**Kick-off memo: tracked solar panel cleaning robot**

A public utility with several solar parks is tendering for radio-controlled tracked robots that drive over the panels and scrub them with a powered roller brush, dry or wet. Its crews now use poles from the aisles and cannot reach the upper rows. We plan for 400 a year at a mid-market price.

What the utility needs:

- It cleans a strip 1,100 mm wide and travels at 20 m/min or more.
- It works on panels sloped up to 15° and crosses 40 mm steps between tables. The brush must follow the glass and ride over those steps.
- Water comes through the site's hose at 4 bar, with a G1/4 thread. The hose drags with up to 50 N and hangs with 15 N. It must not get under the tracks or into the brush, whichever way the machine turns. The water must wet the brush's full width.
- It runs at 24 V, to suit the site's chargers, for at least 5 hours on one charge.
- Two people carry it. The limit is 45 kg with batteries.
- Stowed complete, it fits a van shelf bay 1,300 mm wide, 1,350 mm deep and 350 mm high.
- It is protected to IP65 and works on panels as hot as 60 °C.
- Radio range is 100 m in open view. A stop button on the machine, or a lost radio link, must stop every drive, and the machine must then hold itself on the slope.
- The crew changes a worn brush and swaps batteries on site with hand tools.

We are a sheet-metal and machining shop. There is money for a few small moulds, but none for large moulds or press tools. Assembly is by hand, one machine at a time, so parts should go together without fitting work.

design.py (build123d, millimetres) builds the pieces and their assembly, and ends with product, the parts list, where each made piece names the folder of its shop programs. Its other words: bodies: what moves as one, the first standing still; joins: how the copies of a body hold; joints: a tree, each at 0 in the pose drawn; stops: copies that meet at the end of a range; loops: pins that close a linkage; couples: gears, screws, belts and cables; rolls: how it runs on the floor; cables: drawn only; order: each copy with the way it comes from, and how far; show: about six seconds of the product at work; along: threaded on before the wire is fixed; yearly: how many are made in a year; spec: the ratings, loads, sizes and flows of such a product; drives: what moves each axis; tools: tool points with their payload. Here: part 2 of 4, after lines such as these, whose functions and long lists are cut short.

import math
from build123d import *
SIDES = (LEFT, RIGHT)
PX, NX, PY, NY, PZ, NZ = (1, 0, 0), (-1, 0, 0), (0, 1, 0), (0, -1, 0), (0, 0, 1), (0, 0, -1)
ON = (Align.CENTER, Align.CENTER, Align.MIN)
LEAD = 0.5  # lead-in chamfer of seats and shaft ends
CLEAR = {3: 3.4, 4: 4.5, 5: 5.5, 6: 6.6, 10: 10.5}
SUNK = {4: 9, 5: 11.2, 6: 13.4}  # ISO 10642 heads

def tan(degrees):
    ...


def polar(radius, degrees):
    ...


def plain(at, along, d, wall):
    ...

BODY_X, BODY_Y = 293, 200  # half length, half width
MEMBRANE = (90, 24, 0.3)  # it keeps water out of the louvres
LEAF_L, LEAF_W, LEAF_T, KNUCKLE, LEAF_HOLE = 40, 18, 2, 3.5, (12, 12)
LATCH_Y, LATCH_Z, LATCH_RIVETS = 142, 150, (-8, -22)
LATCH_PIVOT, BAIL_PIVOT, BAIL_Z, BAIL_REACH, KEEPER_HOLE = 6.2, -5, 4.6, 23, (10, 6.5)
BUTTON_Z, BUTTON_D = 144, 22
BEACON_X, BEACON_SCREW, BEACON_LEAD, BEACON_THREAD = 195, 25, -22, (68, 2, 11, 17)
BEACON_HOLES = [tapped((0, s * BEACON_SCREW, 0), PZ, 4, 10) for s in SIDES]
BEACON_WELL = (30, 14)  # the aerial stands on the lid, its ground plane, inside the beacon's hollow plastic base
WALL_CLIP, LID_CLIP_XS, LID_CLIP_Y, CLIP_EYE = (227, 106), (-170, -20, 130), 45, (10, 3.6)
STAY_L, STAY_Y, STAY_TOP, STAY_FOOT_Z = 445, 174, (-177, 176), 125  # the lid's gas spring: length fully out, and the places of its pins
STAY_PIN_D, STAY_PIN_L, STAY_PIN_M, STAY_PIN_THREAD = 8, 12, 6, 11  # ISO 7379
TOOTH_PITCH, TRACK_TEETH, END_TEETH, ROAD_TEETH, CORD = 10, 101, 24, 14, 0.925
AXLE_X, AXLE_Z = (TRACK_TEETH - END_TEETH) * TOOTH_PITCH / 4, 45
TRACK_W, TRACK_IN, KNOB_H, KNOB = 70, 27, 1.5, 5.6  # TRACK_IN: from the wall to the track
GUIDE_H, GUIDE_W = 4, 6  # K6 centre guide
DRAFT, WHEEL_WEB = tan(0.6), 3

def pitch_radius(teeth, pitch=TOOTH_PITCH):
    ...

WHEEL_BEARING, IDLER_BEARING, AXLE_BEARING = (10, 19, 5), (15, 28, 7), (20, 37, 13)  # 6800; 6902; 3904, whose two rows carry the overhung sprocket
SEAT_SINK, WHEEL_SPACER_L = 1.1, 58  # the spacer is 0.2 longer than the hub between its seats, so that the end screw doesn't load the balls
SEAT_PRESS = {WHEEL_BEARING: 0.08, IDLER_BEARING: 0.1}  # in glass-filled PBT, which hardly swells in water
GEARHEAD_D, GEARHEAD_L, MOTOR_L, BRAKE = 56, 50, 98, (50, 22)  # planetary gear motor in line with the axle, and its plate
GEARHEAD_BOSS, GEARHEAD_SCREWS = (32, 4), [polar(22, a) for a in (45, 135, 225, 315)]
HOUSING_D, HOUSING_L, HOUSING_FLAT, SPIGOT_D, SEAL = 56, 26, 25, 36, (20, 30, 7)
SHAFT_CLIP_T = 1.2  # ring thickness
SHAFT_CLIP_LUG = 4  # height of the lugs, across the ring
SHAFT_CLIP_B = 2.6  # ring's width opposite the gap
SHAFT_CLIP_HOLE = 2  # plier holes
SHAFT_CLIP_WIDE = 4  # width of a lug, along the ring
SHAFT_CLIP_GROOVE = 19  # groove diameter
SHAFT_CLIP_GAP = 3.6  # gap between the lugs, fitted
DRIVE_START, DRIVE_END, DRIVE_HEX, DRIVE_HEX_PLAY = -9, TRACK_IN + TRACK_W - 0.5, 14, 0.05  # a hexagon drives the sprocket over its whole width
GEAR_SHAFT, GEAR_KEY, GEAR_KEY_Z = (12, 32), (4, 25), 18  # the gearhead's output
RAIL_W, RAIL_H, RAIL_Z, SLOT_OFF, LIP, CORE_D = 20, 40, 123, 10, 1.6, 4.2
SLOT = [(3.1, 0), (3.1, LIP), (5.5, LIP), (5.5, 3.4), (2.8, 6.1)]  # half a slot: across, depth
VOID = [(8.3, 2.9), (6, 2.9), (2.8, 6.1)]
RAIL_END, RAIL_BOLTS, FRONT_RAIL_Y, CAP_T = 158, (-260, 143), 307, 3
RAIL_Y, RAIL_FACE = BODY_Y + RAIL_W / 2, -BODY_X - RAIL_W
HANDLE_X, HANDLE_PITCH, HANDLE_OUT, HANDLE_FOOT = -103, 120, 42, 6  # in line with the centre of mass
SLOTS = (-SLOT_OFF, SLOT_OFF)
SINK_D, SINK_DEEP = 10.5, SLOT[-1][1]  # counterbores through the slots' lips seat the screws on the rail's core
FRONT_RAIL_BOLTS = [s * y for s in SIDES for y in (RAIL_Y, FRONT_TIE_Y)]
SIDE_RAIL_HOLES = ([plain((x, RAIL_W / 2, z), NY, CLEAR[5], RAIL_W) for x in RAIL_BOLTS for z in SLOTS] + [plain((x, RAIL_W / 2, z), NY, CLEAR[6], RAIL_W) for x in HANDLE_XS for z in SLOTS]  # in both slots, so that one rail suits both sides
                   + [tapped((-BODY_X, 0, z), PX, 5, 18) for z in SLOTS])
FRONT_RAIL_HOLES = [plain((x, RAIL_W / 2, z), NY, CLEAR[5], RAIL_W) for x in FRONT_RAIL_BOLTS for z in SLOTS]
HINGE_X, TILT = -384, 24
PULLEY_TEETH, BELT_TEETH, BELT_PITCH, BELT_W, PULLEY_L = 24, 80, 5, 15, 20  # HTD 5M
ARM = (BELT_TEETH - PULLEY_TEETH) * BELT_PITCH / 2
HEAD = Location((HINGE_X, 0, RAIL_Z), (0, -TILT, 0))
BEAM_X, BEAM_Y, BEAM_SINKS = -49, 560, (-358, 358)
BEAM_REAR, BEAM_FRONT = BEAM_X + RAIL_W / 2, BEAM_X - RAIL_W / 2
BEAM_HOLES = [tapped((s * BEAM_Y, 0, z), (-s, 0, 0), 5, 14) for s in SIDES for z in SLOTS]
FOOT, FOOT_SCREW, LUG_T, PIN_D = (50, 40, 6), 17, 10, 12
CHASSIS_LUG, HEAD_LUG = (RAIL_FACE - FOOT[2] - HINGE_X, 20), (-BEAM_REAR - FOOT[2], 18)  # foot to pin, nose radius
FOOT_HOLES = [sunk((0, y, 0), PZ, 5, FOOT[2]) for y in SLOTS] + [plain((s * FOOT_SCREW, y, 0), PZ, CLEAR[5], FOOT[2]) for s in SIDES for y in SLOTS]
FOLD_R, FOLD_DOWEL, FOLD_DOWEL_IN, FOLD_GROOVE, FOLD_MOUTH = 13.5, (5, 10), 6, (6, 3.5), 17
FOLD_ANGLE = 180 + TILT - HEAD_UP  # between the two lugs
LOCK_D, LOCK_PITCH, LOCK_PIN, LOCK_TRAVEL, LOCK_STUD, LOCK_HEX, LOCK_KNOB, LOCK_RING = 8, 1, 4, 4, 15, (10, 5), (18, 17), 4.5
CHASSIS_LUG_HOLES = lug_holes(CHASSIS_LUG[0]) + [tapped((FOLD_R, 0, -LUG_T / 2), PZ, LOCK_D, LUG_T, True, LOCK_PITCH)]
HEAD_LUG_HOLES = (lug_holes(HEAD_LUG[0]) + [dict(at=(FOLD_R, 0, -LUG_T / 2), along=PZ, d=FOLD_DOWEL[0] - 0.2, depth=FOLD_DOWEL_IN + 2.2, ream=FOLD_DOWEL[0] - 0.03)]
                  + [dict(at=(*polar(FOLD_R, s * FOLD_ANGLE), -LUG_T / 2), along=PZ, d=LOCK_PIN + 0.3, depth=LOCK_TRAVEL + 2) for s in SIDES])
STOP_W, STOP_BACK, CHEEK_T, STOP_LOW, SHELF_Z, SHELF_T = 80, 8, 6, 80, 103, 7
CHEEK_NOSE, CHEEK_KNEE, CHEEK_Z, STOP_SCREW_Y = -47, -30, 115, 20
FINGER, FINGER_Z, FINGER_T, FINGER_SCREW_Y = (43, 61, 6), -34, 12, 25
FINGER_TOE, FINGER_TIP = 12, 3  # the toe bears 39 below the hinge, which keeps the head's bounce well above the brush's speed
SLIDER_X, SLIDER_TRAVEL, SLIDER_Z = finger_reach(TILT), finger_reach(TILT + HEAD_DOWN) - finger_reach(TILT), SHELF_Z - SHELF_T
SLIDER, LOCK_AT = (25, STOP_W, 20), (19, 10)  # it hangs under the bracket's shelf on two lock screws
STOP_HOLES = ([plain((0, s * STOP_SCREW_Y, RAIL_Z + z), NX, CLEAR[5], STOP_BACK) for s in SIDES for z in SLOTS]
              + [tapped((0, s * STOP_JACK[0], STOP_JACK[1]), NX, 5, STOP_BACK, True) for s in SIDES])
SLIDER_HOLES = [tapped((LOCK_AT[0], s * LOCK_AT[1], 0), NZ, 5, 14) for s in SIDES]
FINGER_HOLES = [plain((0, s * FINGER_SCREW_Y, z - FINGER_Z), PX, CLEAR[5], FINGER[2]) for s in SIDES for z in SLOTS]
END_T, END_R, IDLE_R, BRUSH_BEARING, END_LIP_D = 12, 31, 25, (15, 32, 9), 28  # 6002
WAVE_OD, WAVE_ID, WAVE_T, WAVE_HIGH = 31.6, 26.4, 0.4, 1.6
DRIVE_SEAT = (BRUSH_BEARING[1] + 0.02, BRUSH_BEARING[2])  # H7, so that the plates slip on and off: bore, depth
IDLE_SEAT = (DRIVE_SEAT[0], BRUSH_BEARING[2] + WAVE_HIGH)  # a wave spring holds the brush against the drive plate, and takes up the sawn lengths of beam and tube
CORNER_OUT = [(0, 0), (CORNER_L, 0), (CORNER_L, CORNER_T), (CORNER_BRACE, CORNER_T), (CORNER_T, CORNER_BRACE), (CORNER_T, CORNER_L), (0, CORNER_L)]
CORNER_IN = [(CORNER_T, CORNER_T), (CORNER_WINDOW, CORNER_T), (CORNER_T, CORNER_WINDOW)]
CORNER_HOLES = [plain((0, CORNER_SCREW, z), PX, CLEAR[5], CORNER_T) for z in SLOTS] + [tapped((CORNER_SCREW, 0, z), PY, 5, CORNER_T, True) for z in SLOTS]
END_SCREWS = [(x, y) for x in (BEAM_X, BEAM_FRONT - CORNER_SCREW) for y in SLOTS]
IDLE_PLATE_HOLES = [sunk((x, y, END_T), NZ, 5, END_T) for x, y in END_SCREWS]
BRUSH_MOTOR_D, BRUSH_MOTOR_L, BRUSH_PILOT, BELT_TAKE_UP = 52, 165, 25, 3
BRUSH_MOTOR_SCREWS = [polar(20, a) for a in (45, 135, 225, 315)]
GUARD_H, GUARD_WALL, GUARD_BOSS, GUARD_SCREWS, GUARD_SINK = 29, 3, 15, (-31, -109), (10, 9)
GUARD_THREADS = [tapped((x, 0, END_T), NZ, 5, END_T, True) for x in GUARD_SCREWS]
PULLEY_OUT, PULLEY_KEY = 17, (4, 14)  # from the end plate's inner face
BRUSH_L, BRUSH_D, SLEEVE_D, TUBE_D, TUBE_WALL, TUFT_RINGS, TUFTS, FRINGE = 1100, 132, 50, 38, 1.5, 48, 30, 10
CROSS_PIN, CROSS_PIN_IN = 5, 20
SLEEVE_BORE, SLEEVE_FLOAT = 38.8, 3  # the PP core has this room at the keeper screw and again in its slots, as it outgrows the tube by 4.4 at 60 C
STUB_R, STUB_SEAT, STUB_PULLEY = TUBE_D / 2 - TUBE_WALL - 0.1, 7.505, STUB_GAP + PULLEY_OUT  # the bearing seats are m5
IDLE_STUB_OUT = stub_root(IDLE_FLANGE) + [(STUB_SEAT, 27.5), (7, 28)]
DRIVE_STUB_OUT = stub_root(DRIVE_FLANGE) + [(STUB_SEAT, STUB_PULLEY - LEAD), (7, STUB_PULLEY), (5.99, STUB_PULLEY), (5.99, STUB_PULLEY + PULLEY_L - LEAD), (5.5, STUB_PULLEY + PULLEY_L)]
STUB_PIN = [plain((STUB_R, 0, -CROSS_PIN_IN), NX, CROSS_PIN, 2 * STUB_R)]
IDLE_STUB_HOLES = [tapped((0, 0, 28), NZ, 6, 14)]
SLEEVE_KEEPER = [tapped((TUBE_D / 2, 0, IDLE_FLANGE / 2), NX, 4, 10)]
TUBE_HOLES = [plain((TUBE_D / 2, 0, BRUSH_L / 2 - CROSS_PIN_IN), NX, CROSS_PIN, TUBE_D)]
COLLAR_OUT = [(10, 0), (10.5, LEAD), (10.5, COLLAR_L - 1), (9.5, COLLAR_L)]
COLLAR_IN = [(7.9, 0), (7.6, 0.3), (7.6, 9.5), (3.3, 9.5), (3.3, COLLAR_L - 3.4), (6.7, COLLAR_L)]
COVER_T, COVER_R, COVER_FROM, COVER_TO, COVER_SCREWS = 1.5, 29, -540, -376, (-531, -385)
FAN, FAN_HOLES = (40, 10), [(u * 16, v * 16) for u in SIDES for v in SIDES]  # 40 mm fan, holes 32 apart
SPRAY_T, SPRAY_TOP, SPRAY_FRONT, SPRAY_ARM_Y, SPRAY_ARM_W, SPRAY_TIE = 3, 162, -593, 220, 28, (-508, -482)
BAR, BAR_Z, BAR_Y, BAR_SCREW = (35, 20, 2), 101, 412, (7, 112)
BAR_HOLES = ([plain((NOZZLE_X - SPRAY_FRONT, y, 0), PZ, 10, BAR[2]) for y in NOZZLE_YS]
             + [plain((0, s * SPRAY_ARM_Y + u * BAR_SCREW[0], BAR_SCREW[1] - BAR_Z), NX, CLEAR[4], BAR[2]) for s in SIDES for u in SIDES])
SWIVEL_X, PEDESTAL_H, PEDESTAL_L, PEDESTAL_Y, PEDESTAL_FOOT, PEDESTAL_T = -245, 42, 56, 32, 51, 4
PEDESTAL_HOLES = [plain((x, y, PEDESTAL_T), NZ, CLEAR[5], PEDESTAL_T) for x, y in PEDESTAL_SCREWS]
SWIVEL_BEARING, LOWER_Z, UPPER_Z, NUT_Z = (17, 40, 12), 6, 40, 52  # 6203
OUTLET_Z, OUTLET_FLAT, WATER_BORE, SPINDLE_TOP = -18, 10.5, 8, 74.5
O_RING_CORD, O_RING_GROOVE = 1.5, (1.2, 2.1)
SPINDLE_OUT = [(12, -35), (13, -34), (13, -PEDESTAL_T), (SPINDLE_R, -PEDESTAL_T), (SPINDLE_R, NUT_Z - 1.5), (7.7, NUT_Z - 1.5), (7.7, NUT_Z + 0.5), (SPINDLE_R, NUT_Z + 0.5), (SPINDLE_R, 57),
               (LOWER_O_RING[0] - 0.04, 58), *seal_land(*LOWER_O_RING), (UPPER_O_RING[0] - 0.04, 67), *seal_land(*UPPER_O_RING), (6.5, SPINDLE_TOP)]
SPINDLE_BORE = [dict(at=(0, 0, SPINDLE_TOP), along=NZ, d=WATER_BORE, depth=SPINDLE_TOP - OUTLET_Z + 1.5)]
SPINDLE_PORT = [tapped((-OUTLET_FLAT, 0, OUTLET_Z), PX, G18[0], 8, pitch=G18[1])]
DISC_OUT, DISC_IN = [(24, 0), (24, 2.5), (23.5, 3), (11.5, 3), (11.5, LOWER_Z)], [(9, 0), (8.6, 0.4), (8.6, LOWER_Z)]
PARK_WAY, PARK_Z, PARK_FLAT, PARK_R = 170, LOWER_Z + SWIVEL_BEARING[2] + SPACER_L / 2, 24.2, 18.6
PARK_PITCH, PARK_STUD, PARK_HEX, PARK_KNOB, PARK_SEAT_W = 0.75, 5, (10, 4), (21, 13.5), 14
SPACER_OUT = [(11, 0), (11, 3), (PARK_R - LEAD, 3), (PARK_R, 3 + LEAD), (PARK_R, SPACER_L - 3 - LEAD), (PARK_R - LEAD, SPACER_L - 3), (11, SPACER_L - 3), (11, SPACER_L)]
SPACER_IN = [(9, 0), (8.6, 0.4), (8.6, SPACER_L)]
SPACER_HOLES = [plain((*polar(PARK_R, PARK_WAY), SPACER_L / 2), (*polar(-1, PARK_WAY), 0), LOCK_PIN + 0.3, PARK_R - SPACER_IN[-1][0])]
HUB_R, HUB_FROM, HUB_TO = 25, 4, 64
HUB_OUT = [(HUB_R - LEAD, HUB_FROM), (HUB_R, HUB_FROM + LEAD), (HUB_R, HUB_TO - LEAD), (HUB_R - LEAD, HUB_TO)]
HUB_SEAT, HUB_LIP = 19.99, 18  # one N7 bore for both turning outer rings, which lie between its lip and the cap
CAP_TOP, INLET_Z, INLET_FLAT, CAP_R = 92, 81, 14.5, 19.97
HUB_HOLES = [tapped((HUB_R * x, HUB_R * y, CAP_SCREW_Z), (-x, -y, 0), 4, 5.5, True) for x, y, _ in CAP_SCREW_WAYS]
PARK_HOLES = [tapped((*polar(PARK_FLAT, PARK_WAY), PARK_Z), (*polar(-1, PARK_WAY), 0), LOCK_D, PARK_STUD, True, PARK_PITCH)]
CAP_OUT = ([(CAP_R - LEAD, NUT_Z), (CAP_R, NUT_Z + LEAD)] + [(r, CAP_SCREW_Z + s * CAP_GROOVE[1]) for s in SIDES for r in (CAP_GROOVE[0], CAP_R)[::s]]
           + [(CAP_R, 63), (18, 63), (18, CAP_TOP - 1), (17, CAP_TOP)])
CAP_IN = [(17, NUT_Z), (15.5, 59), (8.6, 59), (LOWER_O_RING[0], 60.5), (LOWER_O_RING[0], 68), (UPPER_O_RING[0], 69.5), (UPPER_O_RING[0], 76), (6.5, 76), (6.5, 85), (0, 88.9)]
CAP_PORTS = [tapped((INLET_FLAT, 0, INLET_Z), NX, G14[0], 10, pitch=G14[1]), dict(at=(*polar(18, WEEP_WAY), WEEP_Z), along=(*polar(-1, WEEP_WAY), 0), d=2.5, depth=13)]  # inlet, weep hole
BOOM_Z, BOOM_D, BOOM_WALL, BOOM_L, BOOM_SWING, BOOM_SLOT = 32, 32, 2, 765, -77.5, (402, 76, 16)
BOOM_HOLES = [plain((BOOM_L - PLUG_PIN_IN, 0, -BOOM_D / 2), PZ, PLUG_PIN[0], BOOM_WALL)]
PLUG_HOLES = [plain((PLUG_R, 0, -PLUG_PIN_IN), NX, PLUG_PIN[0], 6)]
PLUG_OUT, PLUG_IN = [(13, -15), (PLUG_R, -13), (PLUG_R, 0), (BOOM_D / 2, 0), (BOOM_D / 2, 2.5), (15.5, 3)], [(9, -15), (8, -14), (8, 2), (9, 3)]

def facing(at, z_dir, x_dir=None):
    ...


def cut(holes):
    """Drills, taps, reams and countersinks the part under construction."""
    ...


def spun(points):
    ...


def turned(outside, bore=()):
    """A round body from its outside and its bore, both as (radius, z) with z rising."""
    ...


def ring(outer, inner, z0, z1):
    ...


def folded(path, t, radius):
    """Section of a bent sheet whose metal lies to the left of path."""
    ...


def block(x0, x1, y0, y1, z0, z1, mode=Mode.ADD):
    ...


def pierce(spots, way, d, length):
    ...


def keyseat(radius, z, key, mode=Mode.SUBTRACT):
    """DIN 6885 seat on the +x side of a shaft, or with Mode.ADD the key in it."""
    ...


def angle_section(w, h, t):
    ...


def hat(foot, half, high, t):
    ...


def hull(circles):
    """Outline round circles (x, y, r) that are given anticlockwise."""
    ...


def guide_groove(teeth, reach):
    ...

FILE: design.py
def wheel(teeth, ribs, rib_t, outboard, inboard=None):
    """Mid-width at z = 0; a web in the middle carries hub, ribs and toothed rim. Each half of the hub is (radius, bore)."""
    tip, w, web = pitch_radius(teeth) - CORD, TRACK_W / 2, WHEEL_WEB / 2
    rim_r, step_r, step_z, lean = tip - 5, tip - 7, 6, DRAFT * TRACK_W / 2
    (hub_r, bore), (inboard_r, inboard_bore) = outboard, inboard or outboard
    upper, lower = ([(0, w), (r, w), (r + lean, web), (step_r, web), (step_r + 0.1, step_z), (rim_r - lean, step_z), (rim_r, w), (tip - lean, w)] for r in (hub_r, inboard_r))
    with BuildPart() as groove:
        for z, grow in ((-w, lean), (0, 0), (w, lean)):
            with BuildSketch(Plane.XY.offset(z)):
                root, low = tip - 2.6 - grow, 2.05 + 0.7 * grow
                Polygon((root, -low), (root + 4, -low - 4 * tan(25)), (root + 4, low + 4 * tan(25)), (root, low), align=None)
        loft(ruled=True)
    with BuildPart() as rib:
        with BuildSketch(Plane.YZ.offset(hub_r - 0.8)):
            Polygon((rib_t / 2, -w), (rib_t / 2 + lean, 0), (rib_t / 2, w), (-rib_t / 2, w), (-rib_t / 2 - lean, 0), (-rib_t / 2, -w), align=None)
        extrude(amount=rim_r - hub_r + 1.6)
    with BuildPart() as part:
        add(spun([*upper, (tip, 0), *[(r, -z) for r, z in lower[::-1]]]))
        with PolarLocations(0, ribs, start_angle=90 + 180 / teeth):
            add(rib.part)
        add(turned([*[(r, -z) for r, z in inboard_bore[:0:-1]], *bore]), mode=Mode.SUBTRACT)
        with PolarLocations(0, teeth, start_angle=90):
            add(groove.part, mode=Mode.SUBTRACT)
        add(guide_groove(teeth, tip + 1), mode=Mode.SUBTRACT)
    return part.part


def wheel_seat(size):
    """Radius of a bearing's seat, and its floor from mid-width."""
    return (size[1] - SEAT_PRESS[size]) / 2, TRACK_W / 2 - SEAT_SINK - size[2]


def bearing_hub(size, bored):
    """The seats are cored small, with draft, and bored afterwards."""
    (r, floor), outer = wheel_seat(size), size[1] / 2
    mouth, low, high, neck = r + LEAD, r - 0.35 * (not bored), r - 0.2 * (not bored), 8.1
    step = [(neck + 0.05, WHEEL_WEB / 2), (outer - 1.3, WHEEL_WEB / 2)] if size == IDLER_BEARING else []
    return outer + 2, [(neck, 0), *step, (outer - 0.9, floor), (low, floor), (high, TRACK_W / 2 - (mouth - high)), (mouth, TRACK_W / 2)]


def make_road_wheel(bored=True):
    return wheel(ROAD_TEETH, 7, 1.8, bearing_hub(WHEEL_BEARING, bored))


def make_idler_wheel(bored=True):
    return wheel(END_TEETH, 12, 2.4, bearing_hub(WHEEL_BEARING, bored), bearing_hub(IDLER_BEARING, bored))


def make_drive_wheel(broached=True):
    r, w = DRIVE_HEX / 2, TRACK_W / 2
    with BuildPart() as drive:
        add(wheel(END_TEETH, 12, 2.4, (r + 3.5, [(r - 0.5, 0), (r - 0.1, w - 0.8), (r + 0.7, w)])))
        if broached:
            hexagon(DRIVE_HEX, -w, w, Mode.SUBTRACT)
    return drive.part


# ---------------------------------------------------------------- rails, hinges and height stop
def rail_outline():
    """Across, up."""
    w, h = RAIL_W / 2, RAIL_H / 2
    slot = [(-a, d) for a, d in SLOT] + SLOT[::-1]
    half = [(w - 1, -h), (w, 1 - h), *[(w - d, z + a) for z in SLOTS for a, d in slot], (w, h - 1), (w - 1, h), *[(-a, h - d) for a, d in slot]]
    return half + [(-u, -v) for u, v in half]


def rail_void():
    half = VOID + [(-u, v) for u, v in VOID[::-1]]
    return half + [(-u, -v) for u, v in half]


def rail(start, end, holes, sinks):
    with BuildPart() as profile:
        with BuildSketch(Plane.YZ.offset(start)):
            Polygon(*rail_outline(), align=None)
            Polygon(*rail_void(), align=None, mode=Mode.SUBTRACT)
            with Locations(*[(0, z) for z in SLOTS]):
                Circle(CORE_D / 2, mode=Mode.SUBTRACT)
        extrude(amount=end - start)
        pierce([(x, RAIL_W / 2, z) for x in sinks for z in SLOTS], PY, SINK_D, 2 * SINK_DEEP)
        cut(holes)
    return profile.part


def make_side_rail():
    return rail(-BODY_X, RAIL_END, SIDE_RAIL_HOLES, RAIL_BOLTS)


def make_front_rail():
    return rail(-FRONT_RAIL_Y, FRONT_RAIL_Y, FRONT_RAIL_HOLES, FRONT_RAIL_BOLTS)


def make_head_beam():
    return rail(-BEAM_Y, BEAM_Y, BEAM_HOLES, BEAM_SINKS)


def make_lug_foot(drilled=True):
    with BuildPart() as foot:
        with BuildSketch():
            RectangleRounded(*FOOT[:2], 2)
        extrude(amount=FOOT[2])
        cut(FOOT_HOLES * drilled)
    return foot.part


def lug(reach, radius):
    """Its foot lies toward +x, and its outboard face toward +z."""
    with BuildPart() as part:
        with BuildSketch():
            Circle(radius)
            Rectangle(reach, 2 * radius, align=(Align.MIN, Align.CENTER))
        extrude(amount=LUG_T / 2, both=True)
    return part.part


def fold_arc():
    """Middle of the dowel's groove; it is as long below as above, so that one lug suits both sides."""
    start = FOLD_ANGLE + math.degrees((FOLD_GROOVE[0] - FOLD_DOWEL[0]) / 2 / FOLD_R)
    return CenterArc((0, 0), FOLD_R, start, 360 - 2 * start)


def make_chassis_lug():
    arc = fold_arc()
    with BuildPart() as part:
        add(lug(*CHASSIS_LUG))
        with BuildSketch(Plane.XY.offset(LUG_T / 2)):
            SlotArc(arc, FOLD_GROOVE[0])
            with Locations((1 - FOLD_R, 0)):
                Rectangle(FOLD_R, FOLD_MOUTH, align=(Align.MAX, Align.CENTER))  # the dowel enters here when the head is pinned on
        extrude(amount=-FOLD_GROOVE[1], mode=Mode.SUBTRACT)
        cut(CHASSIS_LUG_HOLES)
    return part.part


def make_head_lug():
    with BuildPart() as part:
        add(lug(*HEAD_LUG))
        cut(HEAD_LUG_HOLES)
    return part.part


def stop_profile():
    top, under = RAIL_Z + RAIL_H / 2, SLIDER_Z
    with BuildSketch() as profile:
        Polygon((0, STOP_LOW), (0, top), (-STOP_BACK, top), (CHEEK_KNEE, CHEEK_Z), (CHEEK_NOSE, CHEEK_Z), (CHEEK_NOSE, under), (-STOP_BACK, under), (-STOP_BACK, STOP_LOW), align=None)
        fillet(profile.vertices().filter_by(lambda v: (v.X, v.Y) in ((CHEEK_KNEE, CHEEK_Z), (-STOP_BACK, under))), 6.5)
    return profile.sketch

def stop_pocket():
    with BuildSketch() as pocket:
        with Locations((-STOP_BACK, 0)):
            RectangleRounded(70, STOP_W - 2 * CHEEK_T, 6.5, align=(Align.MAX, Align.CENTER))  # round inside corners
    return pocket.sketch


def stop_slots():
    with BuildSketch() as slots:
        with Locations(*[(SLIDER_X + LOCK_AT[0] - RAIL_FACE, s * LOCK_AT[1]) for s in SIDES]):
            SlotCenterToCenter(2 * SLIDER_TRAVEL - 0.5, CLEAR[5])
    return slots.sketch


def make_stop_bracket():
    with BuildPart() as bracket:
        extrude(Plane.XZ * stop_profile(), amount=STOP_W / 2, both=True)
        extrude(Plane.XY.offset(SHELF_Z) * stop_pocket(), amount=RAIL_H + 1, mode=Mode.SUBTRACT)
        extrude(Plane.XY.offset(SLIDER_Z) * stop_slots(), amount=SHELF_T, mode=Mode.SUBTRACT)
        cut(STOP_HOLES)
    return bracket.part


def make_stop_slider():
    with BuildPart() as slider:
        Box(*SLIDER, align=(Align.MIN, Align.CENTER, Align.MAX))
        cut(SLIDER_HOLES)
    return slider.part


def finger_profile():
    long, high, wall = FINGER
    root, tip, knee = (long - 2 * FINGER_TOE, 0), (long, -FINGER_TOE), (wall, FINGER_T)
    with BuildSketch() as profile:
        Polygon((0, 0), root, (long - 2 * FINGER_TIP, -FINGER_TOE), tip, (long, FINGER_T), knee, (wall, high), (0, high), align=None)
        fillet(profile.vertices().filter_by(lambda v: (v.X, v.Y) in (root, knee)), 6.5)
        fillet(profile.vertices().filter_by(lambda v: (v.X, v.Y) == tip), FINGER_TIP)
    return profile.sketch


def make_stop_finger():
    with BuildPart() as finger:
        extrude(Plane.XZ * finger_profile(), amount=STOP_W / 2, both=True)
        cut(FINGER_HOLES)
    return finger.part


# ---------------------------------------------------------------- brush head
def obround(radius):
    with BuildSketch() as outline:
        with Locations((-ARM / 2, 0)):
            SlotCenterToCenter(ARM, 2 * radius)
    return outline.sketch


def idle_outline():
    return hull([(-ARM, 0, IDLE_R), (BEAM_REAR - 2, 2 - RAIL_H / 2, 2), (BEAM_REAR - 2, RAIL_H / 2 - 2, 2)])


def motor_slots():
    with BuildSketch() as slots:
        SlotCenterToCenter(BELT_TAKE_UP, BRUSH_PILOT + 0.2)
        with Locations(*BRUSH_MOTOR_SCREWS):
            SlotCenterToCenter(BELT_TAKE_UP, CLEAR[5])
    return slots.sketch


def end_plate(outline, seat, holes):
    """Inner face at z = 0."""
    r, deep = seat[0] / 2, seat[1]
    with BuildPart() as plate:
        extrude(outline, amount=END_T)
        with Locations((-ARM, 0, 0)):
            add(turned([(r + LEAD, 0), (r, LEAD), (r, deep), (END_LIP_D / 2, deep), (END_LIP_D / 2, END_T)]), mode=Mode.SUBTRACT)
        cut(holes)
    return plate.part


def make_idle_plate():
    return end_plate(idle_outline(), IDLE_SEAT, IDLE_PLATE_HOLES)


def make_drive_plate():
    with BuildPart() as plate:
        add(end_plate(obround(END_R), DRIVE_SEAT, [plain((x, y, 0), PZ, CLEAR[5], END_T) for x, y in END_SCREWS]))
        extrude(motor_slots(), amount=END_T, mode=Mode.SUBTRACT)
        cut(GUARD_THREADS)
    return plate.part


def guard_room():
    with BuildSketch() as room:
        add(obround(END_R - GUARD_WALL))
        with Locations(*[(x, 0) for x in GUARD_SCREWS]):
            Circle(GUARD_BOSS / 2, mode=Mode.SUBTRACT)
    return room.sketch


def make_belt_guard():
    with BuildPart() as guard:
        extrude(obround(END_R), amount=GUARD_H)
        chamfer(guard.edges().group_by(Axis.Z)[-1], 1)
        extrude(guard_room(), amount=GUARD_H - GUARD_WALL, mode=Mode.SUBTRACT)
        with Locations(*[(x, 0, GUARD_H) for x in GUARD_SCREWS]):
            CounterBoreHole(CLEAR[5] / 2, GUARD_SINK[0] / 2, GUARD_SINK[1])
    return guard.part


def make_corner_angle():
    with BuildPart() as angle:
        with BuildSketch():
            Polygon(*CORNER_OUT, align=None)
            Polygon(*CORNER_IN, align=None, mode=Mode.SUBTRACT)
        extrude(amount=RAIL_H / 2, both=True)
        cut(CORNER_HOLES)
    return angle.part


def make_brush_tube():
    with BuildPart() as tube:
        add(ring(TUBE_D, TUBE_D - 2 * TUBE_WALL, -BRUSH_L / 2, BRUSH_L / 2))
        cut(TUBE_HOLES)
    return tube.part


def make_idle_stub():
    with BuildPart() as stub:
        add(turned(IDLE_STUB_OUT))
        cut(SLEEVE_KEEPER + IDLE_STUB_HOLES)
    return stub.part


def make_drive_stub():
    with BuildPart() as stub:
        add(turned(DRIVE_STUB_OUT))
        keyseat(6, STUB_PULLEY + PULLEY_L / 2, PULLEY_KEY)
        cut(STUB_PIN)
    return stub.part


def make_stub_collar():
    return turned(COLLAR_OUT, COLLAR_IN)


def make_motor_cover():
    t, r, seat = COVER_T, COVER_R, RAIL_H / 2 + COVER_T
    path = [(0, -r), (r, -r), (r, r), (BEAM_REAR + (r - seat) / tan(30), r), (BEAM_REAR, seat), (BEAM_FRONT + 1, seat)]
    tab, end = r - 2 * t - 1.5, COVER_TO - 2 * t - 1
    with BuildPart() as cover:
        extrude(Plane.XZ.offset(-COVER_FROM) * folded(path, t, t), amount=COVER_FROM - end)
        extrude(folded([(r, end), (r, COVER_TO), (-tab, COVER_TO)], t, t), amount=tab, both=True)  # the end wall carries the fan
        pierce([(0, COVER_TO, 0)], PY, FAN[0] - 3, 4 * t)
        pierce([(x, COVER_TO, z) for x, z in FAN_HOLES], PY, CLEAR[3], 4 * t)
        pierce([(BEAM_X, y, seat) for y in COVER_SCREWS], PZ, CLEAR[5], 4 * t)
    return cover.part


def in_head(x, y, z):
    return tuple((HEAD * Pos(x, y, z)).position)


def make_spray_frame():
    heel = in_head(BEAM_REAR + SPRAY_T, 0, -18)
    path = [(heel[0], heel[2]), (heel[0] - (SPRAY_TOP - heel[2]) * tan(TILT), SPRAY_TOP), (SPRAY_FRONT, SPRAY_TOP), (SPRAY_FRONT, BAR_Z + 2)]
    with BuildPart() as frame:
        for s in SIDES:
            extrude(Plane.XZ.offset(s * SPRAY_ARM_Y) * folded(path, SPRAY_T, 2 * SPRAY_T), amount=SPRAY_ARM_W / 2, both=True)
        block(*SPRAY_TIE, -SPRAY_ARM_Y, SPRAY_ARM_Y, SPRAY_TOP - SPRAY_T, SPRAY_TOP)
        pierce([in_head(BEAM_REAR, s * SPRAY_ARM_Y, z) for s in SIDES for z in SLOTS], Plane(HEAD).x_dir, CLEAR[5], 3 * SPRAY_T)
        pierce([(SPRAY_FRONT, s * SPRAY_ARM_Y + u * BAR_SCREW[0], BAR_SCREW[1]) for s in SIDES for u in SIDES], PX, CLEAR[4], 3 * SPRAY_T)
    return frame.part


def make_spray_bar():
    with BuildPart() as bar:
        with BuildSketch(Plane.XZ):
            Polygon(*[(-x, z) for x, z in angle_section(*BAR)], align=None)
        extrude(amount=BAR_Y, both=True)
        cut(BAR_HOLES)
    return bar.part


# ---------------------------------------------------------------- swivel and boom
def make_pedestal(drilled=True):
    with BuildPart() as pedestal:
        extrude(Plane.YZ * hat(PEDESTAL_FOOT, PEDESTAL_Y, PEDESTAL_H, PEDESTAL_T), amount=PEDESTAL_L / 2, both=True)
        pierce([(0, 0, PEDESTAL_H)], PZ, SWIVEL_BEARING[0] + 0.3, 3 * PEDESTAL_T)
        cut(PEDESTAL_HOLES * drilled)
    return pedestal.part


def make_spindle():
    with BuildPart() as spindle:
        add(turned(SPINDLE_OUT))
        block(-OUTLET_FLAT, -20, -10, 10, OUTLET_Z - 10, OUTLET_Z + 10, Mode.SUBTRACT)
        cut(SPINDLE_BORE + SPINDLE_PORT)
    return spindle.part


def make_swivel_disc():
    return turned(DISC_OUT, DISC_IN)


def make_swivel_spacer():
    with BuildPart() as spacer:
        add(turned(SPACER_OUT, SPACER_IN))
        cut(SPACER_HOLES)
    return spacer.part


def hub_bore(seat):
    mouth = HUB_SEAT + LEAD
    return [(HUB_LIP + LEAD, HUB_FROM), (HUB_LIP, HUB_FROM + LEAD), (HUB_LIP, LOWER_Z), (seat, LOWER_Z), (seat, HUB_TO - (mouth - seat)), (mouth, HUB_TO)]


def park_seat():
    return facing(PARK_HOLES[0]["at"], (*polar(1, PARK_WAY), 0), PZ)


def make_swivel_hub():
    with BuildPart() as hub:
        add(turned(HUB_OUT, hub_bore(HUB_SEAT)))
        with Locations(park_seat()):
            Box(PARK_SEAT_W, HUB_R, HUB_R, align=ON, mode=Mode.SUBTRACT)
        cut(HUB_HOLES + PARK_HOLES)
    return hub.part


def make_swivel_cap():
    with BuildPart() as cap:
        add(turned(CAP_OUT, CAP_IN))
        block(INLET_FLAT, 20, -12, 12, INLET_Z - 10, CAP_TOP, Mode.SUBTRACT)
        cut(CAP_PORTS)
    return cap.part


def make_boom():
    with BuildPart() as boom:
        with BuildSketch(Plane.YZ):
            Circle(BOOM_D / 2)
            Circle(BOOM_D / 2 - BOOM_WALL, mode=Mode.SUBTRACT)
        extrude(amount=BOOM_L)
        Cylinder(HUB_R, 2 * BOOM_D, mode=Mode.SUBTRACT)  # coped to the hub
        with BuildSketch():
            with Locations((BOOM_SLOT[0], 0)):
                SlotOverall(*BOOM_SLOT[1:])
        extrude(amount=BOOM_D, mode=Mode.SUBTRACT)
        cut(BOOM_HOLES)
    return boom.part


def make_boom_plug():
    with BuildPart() as plug:
        add(turned(PLUG_OUT, PLUG_IN))
        cut(PLUG_HOLES)
    return plug.part


# ---------------------------------------------------------------- bought parts
def hexagon(flats, z0, z1, mode=Mode.ADD):
    add(prism(flats, z0, z1), mode=mode)


def prism(flats, z0, z1):
    with BuildPart() as part:
        with BuildSketch(Plane.XY.offset(z0)):
            RegularPolygon(flats / 2, 6, major_radius=False)
        extrude(amount=z1 - z0)
    return part.part


HEADS = {"ISO4762": {3: (5.5, 3), 4: (7, 4), 5: (8.5, 5), 6: (10, 6)}, "ISO7380": {3: (5.7, 1.65), 4: (7.6, 2.2), 5: (9.5, 2.75), 6: (10.5, 3.3)}}
SCREW_NAMES = {"ISO4762": "Cap screw", "ISO7380": "Button screw", "ISO10642": "Countersunk screw", "ISO4017": "Hex screw", "ISO4026": "Set screw"}
NUTS = {"ISO10511": {4: (7, 5), 5: (8, 6.2), 6: (10, 7), 10: (16, 11.4)}, "ISO4032": {3: (5.5, 2.4)}}
NUT_NAMES = {"ISO10511": "Lock nut", "ISO4032": "Nut"}
WASHERS = {4: (4.3, 9, 0.8), 5: (5.3, 10, 1), 6: (6.4, 12, 1.6)}


def make_screw(norm, m, length):
    with BuildPart() as screw:
        add(turned([(m / 2 - 0.1 * m, -length), (m / 2, 0.1 * m - length), (m / 2, 0)]))
        d, top = HEADS.get(norm, {}).get(m, (m, 0))
        if norm == "ISO4762":
            add(turned([(d / 2, 0), (d / 2, top - 0.4), (d / 2 - 0.4, top)]))
        elif norm == "ISO7380":
            with BuildSketch(Plane.XZ):
                with BuildLine():
                    Polyline((0.22 * d, top), (0, top), (0, 0), (d / 2, 0), (d / 2, 0.15 * top))
                    ThreePointArc((d / 2, 0.15 * top), (0.38 * d, 0.68 * top), (0.22 * d, top))
                make_face()
            revolve(axis=Axis.Z)
        elif norm == "ISO10642":
            add(turned([(m / 2, (m - SUNK[m]) / 2), (SUNK[m] / 2, 0)]))
        if norm == "ISO4017":
            hexagon(1.6 * m, 0, 0.7 * m)
        else:
            hexagon({"ISO4762": 0.8, "ISO4026": 0.5}.get(norm, 0.6) * m, top - 0.4 * m, top, Mode.SUBTRACT)
    return screw.part


def make_nut(norm, m):
    flats, high = NUTS[norm][m]
    body = {4: 3.2, 5: 4.7, 6: 5.2, 10: 8.4}[m] if norm == "ISO10511" else high
    with BuildPart() as nut:
        hexagon(flats, 0, body)
        Cylinder(0.46 * flats, high, align=ON)
        Cylinder(m / 2, 3 * high, mode=Mode.SUBTRACT)
    return nut.part


def make_washer(bore, outside, thick):
    return ring(outside, bore, 0, thick)


def make_rivet(d):
    """Set through a grip equal to its diameter."""
    with BuildPart() as rivet:
        with BuildSketch(Plane.XZ):
            with BuildLine():
                ThreePointArc((0, 0.6 * d), (0.53 * d, 0.44 * d), (0.875 * d, 0))
                Polyline((0.875 * d, 0), (d / 2, 0), (d / 2, -d), (0.875 * d, -d))
                ThreePointArc((0.875 * d, -d), (0.53 * d, -1.44 * d), (0, -1.6 * d))
                Line((0, -1.6 * d), (0, 0.6 * d))
            make_face()
        revolve(axis=Axis.Z)
    return rivet.part


def race(size):
    return {WHEEL_BEARING: 12.9, IDLER_BEARING: 19.2, AXLE_BEARING: 25.4, SWIVEL_BEARING: 24.4, BRUSH_BEARING: 20.4}[size]


def raceway(size, gap):
    r, w, play = race(size) / 2 + gap, size[2], 4 * gap
    return [(r, 0.3 * w + play), (r - 0.1 * w, 0.4 * w + play), (r - 0.1 * w, 0.6 * w - play), (r, 0.7 * w - play)]


def make_inner_ring(size):
    bore, _, w = size
    return spun([(bore / 2, 0), (race(size) / 2, 0), *raceway(size, 0), (race(size) / 2, w), (bore / 2, w)])


def make_outer_ring(size):
    """With its balls and seals."""
    bore, d, w = size
    lip, gap = (bore + d - race(size)) / 2, race(size) / 2 + 0.05
    return spun([(gap, 0.3), (lip, 0.3), (lip, 0), (d / 2, 0), (d / 2, w), (lip, w), (lip, w - 0.3), (gap, w - 0.3), *raceway(size, 0.05)[::-1]])


def make_circlip(outer, inner, thick):
    with BuildPart() as clip:
        add(ring(outer, inner, 0, thick))
        block(0, outer, -inner / 10, inner / 10, 0, thick, Mode.SUBTRACT)
    return clip.part


def make_shaft_clip_ring():
    inner = SHAFT_CLIP_GROOVE / 2  # it sits on the groove's floor
    across = SHAFT_CLIP_GAP / 2 + SHAFT_CLIP_WIDE / 2  # from the middle to a plier hole
    with BuildPart() as ring:
        with BuildSketch() as flat:
            with Locations((0, 0.2 * SHAFT_CLIP_B)):
                Circle(inner + 0.8 * SHAFT_CLIP_B)  # off centre: the ring thins towards its lugs
            with Locations((-across, -0.6 * inner), (across, -0.6 * inner)):
                Rectangle(SHAFT_CLIP_WIDE, inner + SHAFT_CLIP_LUG, align=(Align.CENTER, Align.MAX))
            Circle(inner + SHAFT_CLIP_LUG, mode=Mode.INTERSECT)
            Circle(inner, mode=Mode.SUBTRACT)
            Rectangle(SHAFT_CLIP_GAP, inner + 2 * SHAFT_CLIP_LUG, align=(Align.CENTER, Align.MAX), mode=Mode.SUBTRACT)
            fillet(flat.vertices(), 0.15 * SHAFT_CLIP_B)
            down = math.sqrt((inner + SHAFT_CLIP_LUG - SHAFT_CLIP_HOLE) ** 2 - across**2)
            with Locations((-across, -down), (across, -down)):
                Circle(SHAFT_CLIP_HOLE / 2, mode=Mode.SUBTRACT)  # for the pliers
        extrude(amount=SHAFT_CLIP_T)
    return ring.part


def make_shaft_seal():
    r, q, w = SEAL[0] / 2, SEAL[1] / 2, SEAL[2]
    return spun([(r + 1, 0), (q, 0), (q, w), (q - 1.5, w), (q - 1.5, 1.5), (r + 2, 1.5), (r + 2, 5.5), (r, 5), (r, 4)])


def make_key(key):
    with BuildPart() as part:
        with BuildSketch():
            SlotOverall(key[1], key[0])
        extrude(amount=key[0])
    return part.part


BUSH_BORE = 12  # shaft diameter
BUSH_OD = 14  # housing bore
BUSH_L = 15  # length in all, flange included
BUSH_FLANGE = 20  # flange diameter
BUSH_T = 1  # flange thickness
BUSH_CH = 0.8  # length of the lead-in outside


def make_bogie_bush():
    with BuildPart() as bush:
        with Locations((0, 0, BUSH_T - BUSH_L)):
            Cylinder(BUSH_OD / 2, BUSH_L, align=(Align.CENTER, Align.CENTER, Align.MIN))
        chamfer(bush.edges().filter_by(GeomType.CIRCLE).sort_by(Axis.Z)[0], BUSH_CH, BUSH_CH * math.tan(math.radians(30)), reference=bush.faces().filter_by(GeomType.CYLINDER)[0])
        Cylinder(BUSH_FLANGE / 2, BUSH_T, align=(Align.CENTER, Align.CENTER, Align.MIN))
        Cylinder(BUSH_BORE / 2, 3 * BUSH_L, mode=Mode.SUBTRACT)
        rims = bush.edges().filter_by(GeomType.CIRCLE)
        chamfer(rims.group_by(Axis.Z)[-1].sort_by(SortBy.RADIUS)[0], 0.3 * BUSH_T)
        fillet(rims.group_by(Axis.Z)[-1].sort_by(SortBy.RADIUS)[-1], 0.2 * BUSH_T)
    return bush.part


def make_dowel(d, length):
    return turned([(0.4 * d, 0), (d / 2, 0.1 * d), (d / 2, length - 0.1 * d), (0.4 * d, length)])


def make_lock_body(stud=LOCK_STUD, collar=LOCK_HEX):
    """The stud lies below z = 0."""
    with BuildPart() as body:
        add(turned([(LOCK_D / 2 - 0.6, -stud), (LOCK_D / 2, 0.6 - stud), (LOCK_D / 2, 0)]))
        hexagon(collar[0], 0, collar[1])
        Cylinder(LOCK_PIN / 2 + 0.03, 4 * stud, mode=Mode.SUBTRACT)
    return body.part


def make_lock_plunger(stud=LOCK_STUD, collar=LOCK_HEX, knob=LOCK_KNOB):
    """Drawn back and turned into its rest notch, with its tip level with the stud's end."""
    low, (d, high), r = collar[1] + LOCK_TRAVEL, knob, LOCK_PIN / 2
    with BuildPart() as plunger:
        add(turned([(r - 0.4, -stud), (r, 0.4 - stud), (r, low), (0.3 * d, low), (0.3 * d, low + 0.3 * high), (d / 2, low + 0.6 * high), (d / 2, low + high)]))
        fillet(plunger.edges().group_by(Axis.Z)[-1], 4)
    return plunger.part


def make_track_motor():
    """Gearhead face at z = 0, with motor and brake behind it."""
    r, can, brake = GEARHEAD_D / 2, -GEARHEAD_L - MOTOR_L, BRAKE[0] / 2
    boss, high = GEARHEAD_BOSS[0] / 2, GEARHEAD_BOSS[1]
    with BuildPart() as motor:
        add(turned([(brake - 1, can - BRAKE[1]), (brake, can - BRAKE[1] + 1), (brake, can), (r - 2, can), (r - 0.5, can + 2), (r - 0.5, -GEARHEAD_L - 1), (r, -GEARHEAD_L),
                    (r, -1), (r - 1, 0), (boss, 0), (boss, high - LEAD), (boss - LEAD, high)]))
        Cylinder(GEAR_SHAFT[0] / 2 + 0.03, 30, mode=Mode.SUBTRACT)
        pierce([(x, y, 0) for x, y in GEARHEAD_SCREWS], PZ, 5, 22)
    return motor.part


def make_track_motor_shaft():
    r, length = GEAR_SHAFT[0] / 2, GEAR_SHAFT[1]
    with BuildPart() as shaft:
        add(turned([(r, -14.9), (r, length - LEAD), (r - LEAD, length)]))
        keyseat(r, GEAR_KEY_Z, GEAR_KEY, Mode.ADD)
    return shaft.part


def round_belt(half, radius, count, offset=0):
    """Evenly spaced places on a loop about two centres on x, from the lower right; y of each points inward."""
    straight, arc, spots = 2 * half, math.pi * radius, []
    for k in range(count):
        run = (k + offset) * 2 * (straight + arc) / count
        back, run = divmod(run, straight + arc)
        spot = Pos(half - min(run, straight), 0) * Rot(0, 0, -math.degrees(max(run - straight, 0) / radius)) * Pos(0, -radius)
        spots.append(Rot(0, 0, 180 * back) * spot)
    return spots


def toothed_loop(half, teeth, pitch, count, cord, back, tooth):
    radius = pitch_radius(teeth, pitch)
    with BuildSketch() as loop:
        SlotCenterToCenter(2 * half, 2 * back)
        flanks = tooth + [(-a, h) for a, h in tooth[::-1]]
        Polygon(*[(spot * Pos(a, cord + h)).position for spot in round_belt(half, radius, count) for a, h in flanks], align=None, mode=Mode.SUBTRACT)
    return loop.sketch


def make_track():
    land, back, rows = pitch_radius(END_TEETH) - CORD, AXLE_Z - KNOB_H, 104
    with BuildPart() as knob:
        Box(KNOB, 2 * KNOB_H, KNOB, rotation=(0, 45, 0))
    with BuildPart() as track:
        extrude(toothed_loop(AXLE_X, END_TEETH, TOOTH_PITCH, TRACK_TEETH, CORD, back, [(2.65, 0), (1.74, 2.5)]), amount=TRACK_W / 2, both=True)
        with BuildSketch():
            SlotCenterToCenter(2 * AXLE_X, 2 * land + 1)
            SlotCenterToCenter(2 * AXLE_X, 2 * (land - GUIDE_H), mode=Mode.SUBTRACT)
        extrude(amount=GUIDE_W / 2 - 0.6, both=True)
        with Locations(*[spot * Pos(0, 0, 10 * (k - 3 + shift)) for shift, count in ((0, 7), (0.5, 6)) for spot in round_belt(AXLE_X, back, rows, shift) for k in range(count)]):
            add(knob.part)  # diamond tread
    return track.part


def make_brush_belt():
    back = pitch_radius(PULLEY_TEETH, BELT_PITCH) + 1.2
    with BuildPart() as belt:
        extrude(toothed_loop(ARM / 2, PULLEY_TEETH, BELT_PITCH, BELT_TEETH, 0.57, back, [(1.5, 0), (1.4, 1), (0.7, 1.85)]), amount=BELT_W / 2, both=True)
    return belt.part


def make_pulley():
    tip = pitch_radius(PULLEY_TEETH, BELT_PITCH) - 0.57
    with BuildPart() as pulley:
        with BuildSketch():
            Circle(tip)
            with PolarLocations(tip + 1, PULLEY_TEETH):
                SlotOverall(6.3, 3.25, mode=Mode.SUBTRACT)
        extrude(amount=PULLEY_L)
        with Locations((0, 0, 0), (0, 0, PULLEY_L - 1.5)):
            Cylinder(21, 1.5, align=ON)
        Cylinder(6, 3 * PULLEY_L, mode=Mode.SUBTRACT)
        block(0, 7.8, -PULLEY_KEY[0] / 2, PULLEY_KEY[0] / 2, 0, PULLEY_L, Mode.SUBTRACT)
        pierce([(13, 0, PULLEY_L / 2)], PX, 4, 14)
    return pulley.part


def make_brush_motor():
    r = BRUSH_MOTOR_D / 2
    with BuildPart() as motor:
        add(turned([(r - 2, -BRUSH_MOTOR_L), (r - 0.5, 2 - BRUSH_MOTOR_L), (r - 0.5, -56), (r, -55), (r, -1), (r - 1, 0), (BRUSH_PILOT / 2, 0), (BRUSH_PILOT / 2, 3)]))
        Cylinder(6.03, 30, mode=Mode.SUBTRACT)
        pierce([(x, y, 0) for x, y in BRUSH_MOTOR_SCREWS], PZ, 5, 22)
    return motor.part


def make_brush_motor_shaft():
    with BuildPart() as shaft:
        add(turned([(6, -14.9), (6, PULLEY_OUT + PULLEY_L - LEAD), (5.5, PULLEY_OUT + PULLEY_L)]))
        keyseat(6, PULLEY_OUT + PULLEY_L / 2, PULLEY_KEY, Mode.ADD)
    return shaft.part


def make_brush_sleeve():
    """Rings of nylon tufts on a plastic core, which spread to a closed pile and fan out at the ends."""
    half, r, core = BRUSH_L / 2 - FRINGE, BRUSH_D / 2, SLEEVE_D / 2
    step, tuft = 2 * half / TUFT_RINGS, ((core + 8, -0.5), (r - 6, -0.36), (r, 0), (r - 6, 0.36))
    gap = [(core, step / 2 - 1.5), (r - 14, step / 2 - 3)]
    with BuildPart() as fringe:
        with BuildSketch():
            Polygon(*[polar(q, (k + a) * 360 / TUFTS) for k in range(TUFTS) for q, a in tuft], align=None)
        extrude(amount=FRINGE / 2, both=True)
    with BuildPart() as sleeve:
        add(turned([(r - 1.6 * (1 - k % 2), step * k / 2 - half) for k in range(2 * TUFT_RINGS + 1)]))
        with Locations(*[(0, 0, step * k - half) for k in range(2, TUFT_RINGS - 1)]):
            add(spun([*gap, (r - 3.5, 0), *[(q, -z) for q, z in gap[::-1]]]), mode=Mode.SUBTRACT)
        with Locations(*[(0, 0, s * (half + FRINGE / 2)) for s in SIDES]):
            add(fringe.part)
        for s in SIDES:  # the core ends short of the last tufts, which lean outward
            with Locations(facing((0, 0, s * BRUSH_L / 2), (0, 0, s))):
                add(turned([(core, -SLEEVE_FLOAT), (r - 14, 0)]), mode=Mode.SUBTRACT)
        Cylinder(SLEEVE_BORE / 2, BRUSH_L, mode=Mode.SUBTRACT)
        with BuildSketch(Plane.YZ):  # two open slots in the core slide over the drive pin
            with Locations((0, BRUSH_L / 2)):
                SlotOverall(2 * (CROSS_PIN_IN + SLEEVE_FLOAT) + CROSS_PIN, CROSS_PIN + 0.2, rotation=90)
        extrude(amount=core + 0.5, both=True, mode=Mode.SUBTRACT)
    return sleeve.part


def make_spring_pin(d, length):
    return ring(d, 0.6 * d, -length / 2, length / 2)


def make_wave_washer():
    """Three waves, at its working height."""
    wave, turns = (WAVE_HIGH - WAVE_T) / 2, range(0, 360, 10)
    edges = [Edge.make_spline([(*polar(d / 2, a), wave + polar(wave, 3 * a)[0]) for a in turns], periodic=True) for d in (WAVE_ID, WAVE_OD)]
    with BuildPart() as washer:
        extrude(Face.make_surface_from_curves(*edges), amount=WAVE_T, dir=PZ)
    return washer.part

def make_fan():
    with BuildPart() as fan:
        with BuildSketch():
            RectangleRounded(FAN[0], FAN[0], 3)
            Circle(19, mode=Mode.SUBTRACT)
            Circle(9)
            with Locations(*FAN_HOLES):
                Circle(CLEAR[3] / 2, mode=Mode.SUBTRACT)
        extrude(amount=FAN[1])
        with PolarLocations(13.8, 7):
            with Locations(Location((0, 0, FAN[1] / 2), (35, 0, 0))):
                Box(11, 8, 0.8)
    return fan.part


def make_fan_guard():
    with BuildPart() as guard:
        for r in (5, 9.5, 14, 18):
            add(ring(2 * r + 1.3, 2 * r - 1.3, 1, 2.4))
        with PolarLocations(12.5, 4, start_angle=45):
            Box(16, 1.3, 1.3, align=ON)
        with Locations(*FAN_HOLES):
            add(ring(6.4, CLEAR[3], 0, 1.3))
    return guard.part


def make_slot_nut():
    with BuildPart() as nut:
        with BuildSketch(Plane.YZ):
            half = [(4, -3.1), (5, -2.1), (5, 0), (2.9, 0), (2.9, 1.3)]
            Polygon(*half, *[(-y, z) for y, z in half[::-1]], align=None)
        extrude(amount=4.5, both=True)
        Cylinder(2.5, 10, mode=Mode.SUBTRACT)
    return nut.part


def make_end_cap():
    with BuildPart() as cap:
        with BuildSketch():
            RectangleRounded(RAIL_W, RAIL_H, 1.5)
        extrude(amount=CAP_T)
        chamfer(cap.edges().group_by(Axis.Z)[-1], 0.6)
        with Locations(*[(0, y, -3) for y in SLOTS]):
            Cylinder(CORE_D / 2 + 0.045, 6)
    return cap.part


def make_handle():
    half = [(HANDLE_PITCH / 2 + 10, 0), (HANDLE_PITCH / 2 + 10, 8), (42, HANDLE_OUT)]
    inner = [(HANDLE_PITCH / 2 - 10, 0), (35, HANDLE_OUT - 13)]
    with BuildPart() as handle:
        with BuildSketch(Plane.XZ) as arch:
            Polygon(*half, *[(-x, z) for x, z in half[::-1]], *[(-x, z) for x, z in inner], *inner[::-1], align=None)
            fillet(arch.vertices().filter_by(lambda v: v.Y > 1), 12)
        extrude(amount=10, both=True)
        fillet([e for e in handle.edges() if abs(abs(e.center().Y) - 10) < 0.01 and e.center().Z > 0.1], 4)
        with Locations(*[(s * HANDLE_PITCH / 2, 0, HANDLE_OUT) for s in SIDES]):
            CounterBoreHole(CLEAR[6] / 2, 5.5, HANDLE_OUT - HANDLE_FOOT)
    return handle.part


PIN_L, PIN_HOLE = 30, 24.5  # ISO 2341 B


def make_hinge_pin():
    r = PIN_D / 2 - 0.03
    with BuildPart() as pin:
        add(turned([(r - 1.2, -PIN_L), (r, 2 - PIN_L), (r, 0), (10, 0), (10, 2.8), (8.8, 4)]))
        pierce([(0, 0, -PIN_HOLE)], PX, 3.2, 2 * PIN_D)
    return pin.part


def wire(points, radius, d, bore=0):
    with BuildPart() as part:
        with BuildLine() as path:
            FilletPolyline(*points, radius=radius)
        with BuildSketch(Plane(points[0], z_dir=Vector(points[1]) - Vector(points[0]))):
            Circle(d / 2)
            if bore:
                Circle(bore / 2, mode=Mode.SUBTRACT)
        sweep(path=path.line)
    return part.part


def make_spring_clip():
    return wire([(-13, 0, 0), (26, 0, 0), (26, 10, 0), (17, 10, 0), (8, 4, 0), (0, 8.3, 0), (-8, 4, 0), (-14, 8, 0)], 3, 2.5)


def leaf(s, knuckles):
    """The pin runs along y; the leaf lies toward s * x on z = 0."""
    with BuildPart() as part:
        with BuildSketch():
            with Locations((s * (LEAF_W + KNUCKLE + 0.3) / 2, 0)):
                RectangleRounded(LEAF_W - KNUCKLE - 0.3, LEAF_L, 1.5)
        extrude(amount=LEAF_T)
        for y0, y1 in knuckles:
            block(0, s * 6, y0, y1, 0, LEAF_T)
            with Locations(Location((0, (y0 + y1) / 2, KNUCKLE), (90, 0, 0))):
                Cylinder(KNUCKLE, y1 - y0)
        pierce([(s * LEAF_HOLE[0], u * LEAF_HOLE[1], 0) for u in SIDES], PZ, 4.2, 3 * LEAF_T)
    return part.part


def make_tub_leaf():
    with BuildPart() as part:
        add(leaf(-1, [(-6, 6)]))
        with Locations(facing((0, 0, KNUCKLE), PY)):
            Cylinder(1.75, LEAF_L - 4)
    return part.part


def make_lid_leaf():
    with BuildPart() as part:
        add(leaf(1, [(-18, -6.1), (6.1, 18)]))
        pierce([(0, 0, KNUCKLE)], PY, 3.5, LEAF_L)
    return part.part


STAY_STROKE, STAY_ROD, STAY_TUBE, STAY_BODY, STAY_END = 180, 8, 18, 222, 20  # STAY_END: from an eye's middle to its shoulder
STAY_EYE, STAY_PISTON, STAY_ROD_L = (16, 10), (15, 8), STAY_L - STAY_STROKE - 2 * STAY_END - 8


def stay_eye():
    """Its pin runs along z, and its neck points to +x."""
    d, t = STAY_EYE
    with BuildPart() as eye:
        Cylinder(d / 2, t)
        block(0, STAY_END - 3, -0.4 * d, 0.4 * d, -t / 2, t / 2)
        with Locations(facing((STAY_END - 3, 0, 0), PX)):
            Cylinder(t / 2 + 0.5, 3, align=ON)
        Cylinder(STAY_PIN_D / 2 + 0.05, t, mode=Mode.SUBTRACT)
    return eye.part


def make_gas_spring_tube():
    r, bore, wide = STAY_TUBE / 2, STAY_ROD / 2 + 0.1, STAY_PISTON[0] / 2 + 0.1
    guide = STAY_L - 2 * STAY_END - STAY_ROD_L + STAY_PISTON[1]  # where the piston ends its stroke
    with BuildPart() as tube:
        add(stay_eye())
        with Locations(facing((STAY_END, 0, 0), PX)):
            add(turned([(r - 2, 0), (r, 2), (r, STAY_BODY - 1), (r - 1, STAY_BODY)]))
            add(turned([(wide, 6), (wide, guide), (bore, guide), (bore, STAY_BODY)]), mode=Mode.SUBTRACT)
    return tube.part


def make_gas_spring_rod():
    with BuildPart() as rod:
        add(stay_eye())
        with Locations(facing((STAY_END, 0, 0), PX)):
            Cylinder(STAY_ROD / 2, STAY_ROD_L, align=ON)
            add(turned([(STAY_PISTON[0] / 2, STAY_ROD_L - STAY_PISTON[1]), (STAY_PISTON[0] / 2, STAY_ROD_L)]))
    return rod.part


def make_shoulder_screw():
    """The shoulder stands on z = 0."""
    m, r, top = STAY_PIN_M / 2, STAY_PIN_D / 2 - 0.02, STAY_PIN_L + 5.5
    with BuildPart() as screw:
        add(turned([(m - 0.6, -STAY_PIN_THREAD), (m, 0.6 - STAY_PIN_THREAD), (m, 0), (r, 0), (r, STAY_PIN_L), (6.5, STAY_PIN_L), (6.5, top - 0.5), (6, top)]))
        hexagon(4, top - 3.3, top, Mode.SUBTRACT)
    return screw.part


def make_membrane():
    with BuildPart() as patch:
        with BuildSketch():
            RectangleRounded(*MEMBRANE[:2], 4)
        extrude(amount=MEMBRANE[2])
    return patch.part


def make_cable_clip():
    """Its rivet hole lies on z, and the cable runs along y."""
    x, z = CLIP_EYE
    with BuildPart() as clip:
        extrude(hull([(0, 0, 3.2), (x, 0, 6)]), amount=1)
        with Locations(facing((x, 0, z), PY)):
            Cylinder(3, 6)
            Cylinder(1.8, 6, mode=Mode.SUBTRACT)
        pierce([(0, 0, 0)], PZ, 3.2, 3)
    return clip.part


def make_latch_base():
    with BuildPart() as base:
        block(-27, 3.5, -4.85, 4.85, 0, 1)
        with BuildSketch(Plane.XZ):
            with Locations((0, LATCH_PIVOT)):
                Circle(3.5)
                Rectangle(7, LATCH_PIVOT, align=(Align.CENTER, Align.MAX))
        extrude(amount=4.85, both=True)
        block(-4, 4, -3.85, 3.85, 1, 12, Mode.SUBTRACT)
        pierce([(x, 0, 0) for x in LATCH_RIVETS], PZ, 3.2, 3)
        with Locations(facing((0, 0, LATCH_PIVOT), PY)):
            Cylinder(1.25, 13.4)
        with Locations(*[facing((0, s * 6.4, LATCH_PIVOT), PY) for s in SIDES]):
            Cylinder(2, 0.6)
    return base.part


def make_latch_lever():
    top, tail = LATCH_PIVOT + 4.8, -32
    with BuildPart() as lever:
        extrude(Plane.XZ * hull([(0, LATCH_PIVOT, 4.8), (0.72 * tail, top - 1, 1), (BAIL_PIVOT, BAIL_Z, 2.2)]), amount=6, both=True)
        block(tail, 10, -5, 5, 0, top - 1, Mode.SUBTRACT)
        block(0, 10, -5, 5, 0, top + 1, Mode.SUBTRACT)
        with BuildSketch(Plane.XZ):  # finger tab
            Polygon((0.7 * tail, top - 1), (0.8 * tail, top - 1), (tail, top + 1), (tail, top + 2), (0.8 * tail, top), (0.7 * tail, top), align=None)
        extrude(amount=6, both=True)
        with BuildSketch():
            RectangleRounded(-2 * tail, 12.2, 6)
        extrude(amount=2 * top, mode=Mode.INTERSECT)
        pierce([(0, 0, LATCH_PIVOT)], PY, 2.6, 20)
        pierce([(BAIL_PIVOT, 0, BAIL_Z)], PY, 2.1, 20)
    return lever.part


def make_latch_bail():
    y, end = 11, BAIL_REACH + 1
    with BuildPart() as bail:
        add(wire([(x, u, BAIL_Z) for x, u in ((BAIL_PIVOT, -5), (BAIL_PIVOT, -y), (end, -y), (end, y), (BAIL_PIVOT, y), (BAIL_PIVOT, 5))], 2.5, 2))
        coil = [(r, 2.2 * k + z) for k in range(5) for r, z in ((2.6, 0), (3.6, 0.6), (3.6, 1.6))] + [(2.6, 11)]
        with Locations(*[facing((6, s * y, BAIL_Z), PX) for s in SIDES]):
            add(turned(coil))  # a spring is wound into each leg
    return bail.part


def make_latch_keeper():
    with BuildPart() as keeper:
        with BuildSketch():
            with Locations((KEEPER_HOLE[0], 0)):
                SlotOverall(22, 9, rotation=90)
            Rectangle(KEEPER_HOLE[0], 13, align=(Align.MIN, Align.CENTER))
        extrude(amount=1)
        with BuildSketch(Plane.XZ):
            Polygon((-1, 0), (0, 0), (0, 5.4), (0.5, 6.4), (-0.3, 7), (-1, 5.7), align=None)
        extrude(amount=6.5, both=True)
        pierce([(KEEPER_HOLE[0], s * KEEPER_HOLE[1], 0) for s in SIDES], PZ, 3.2, 3)
    return keeper.part


def make_panel_nut(d, flats, high):
    with BuildPart() as nut:
        hexagon(flats, 0, high)
        Cylinder(d / 2, 3 * high, mode=Mode.SUBTRACT)
    return nut.part


def make_button():
    return turned([(9, -32), (9, -20), (BUTTON_D / 2, -20), (BUTTON_D / 2, 0), (12.5, 0), (12.5, 1), (11, 2.2), (8.5, 2.2), (8.5, 1.2), (7.8, 1.2), (7.8, 2)])


def make_gland():
    with BuildPart() as gland:
        add(turned([(8, -8), (8, 0), (7.6, 0), (7.6, 5.5), (10.6, 5.5), (10.6, 19), (10, 21), (7.6, 25)]))
        hexagon(19, 0, 3.5)
        Cylinder(4, 60, mode=Mode.SUBTRACT)
    return gland.part


def make_aerial():
    return turned([(3.175, -9), (3.175, 0), (14, 0), (14, 8), (12.5, 11), (9, 12)])


def make_beacon_base():
    with BuildPart() as base:
        add(turned([(36, 0), (36.5, 1), (36.5, 11), (BEACON_THREAD[0] / 2, 11), (BEACON_THREAD[0] / 2, BEACON_THREAD[3])]))
        Cylinder(BEACON_WELL[0] / 2, BEACON_WELL[1], align=ON, mode=Mode.SUBTRACT)
        with Locations((BEACON_LEAD, 0, 0)):
            add(turned([(4.3, -5), (4.8, -4.5), (4.8, 0)]))
        cut(BEACON_HOLES)
    return base.part


def make_beacon_lens():
    with BuildPart() as lens:
        add(turned([(36.5, 11), (36.5, 19), (35.5, 20), (35, 39), (33, 42), (20, 44)], [(BEACON_THREAD[0] / 2, 11), (BEACON_THREAD[0] / 2, 19), (33, 38), (19, 42), (0, 42)]))
        with PolarLocations(36.5, 24):
            with Locations((0, 0, 15)):
                Box(1.6, 3, 6, mode=Mode.SUBTRACT)
        with PolarLocations(35.3, 72):
            with Locations(Location((0, 0, 29.5), (0, -1.5, 0))):
                Cylinder(0.6, 16, mode=Mode.SUBTRACT)  # flutes spread the light
    return lens.part


def make_lock_ring():
    """KM3, M17 x 1."""
    with BuildPart() as nut:
        add(turned([(12, 0), (14, 1.2), (14, 5)], [(8.5, 0), (8.5, 5)]))
        with PolarLocations(14, 4):
            Box(4, 4, 12, mode=Mode.SUBTRACT)
    return nut.part


def make_o_ring(bore):
    with BuildPart() as seal:
        Torus(bore - O_RING_GROOVE[0] / 2 + 0.05, O_RING_CORD / 2)
    return seal.part
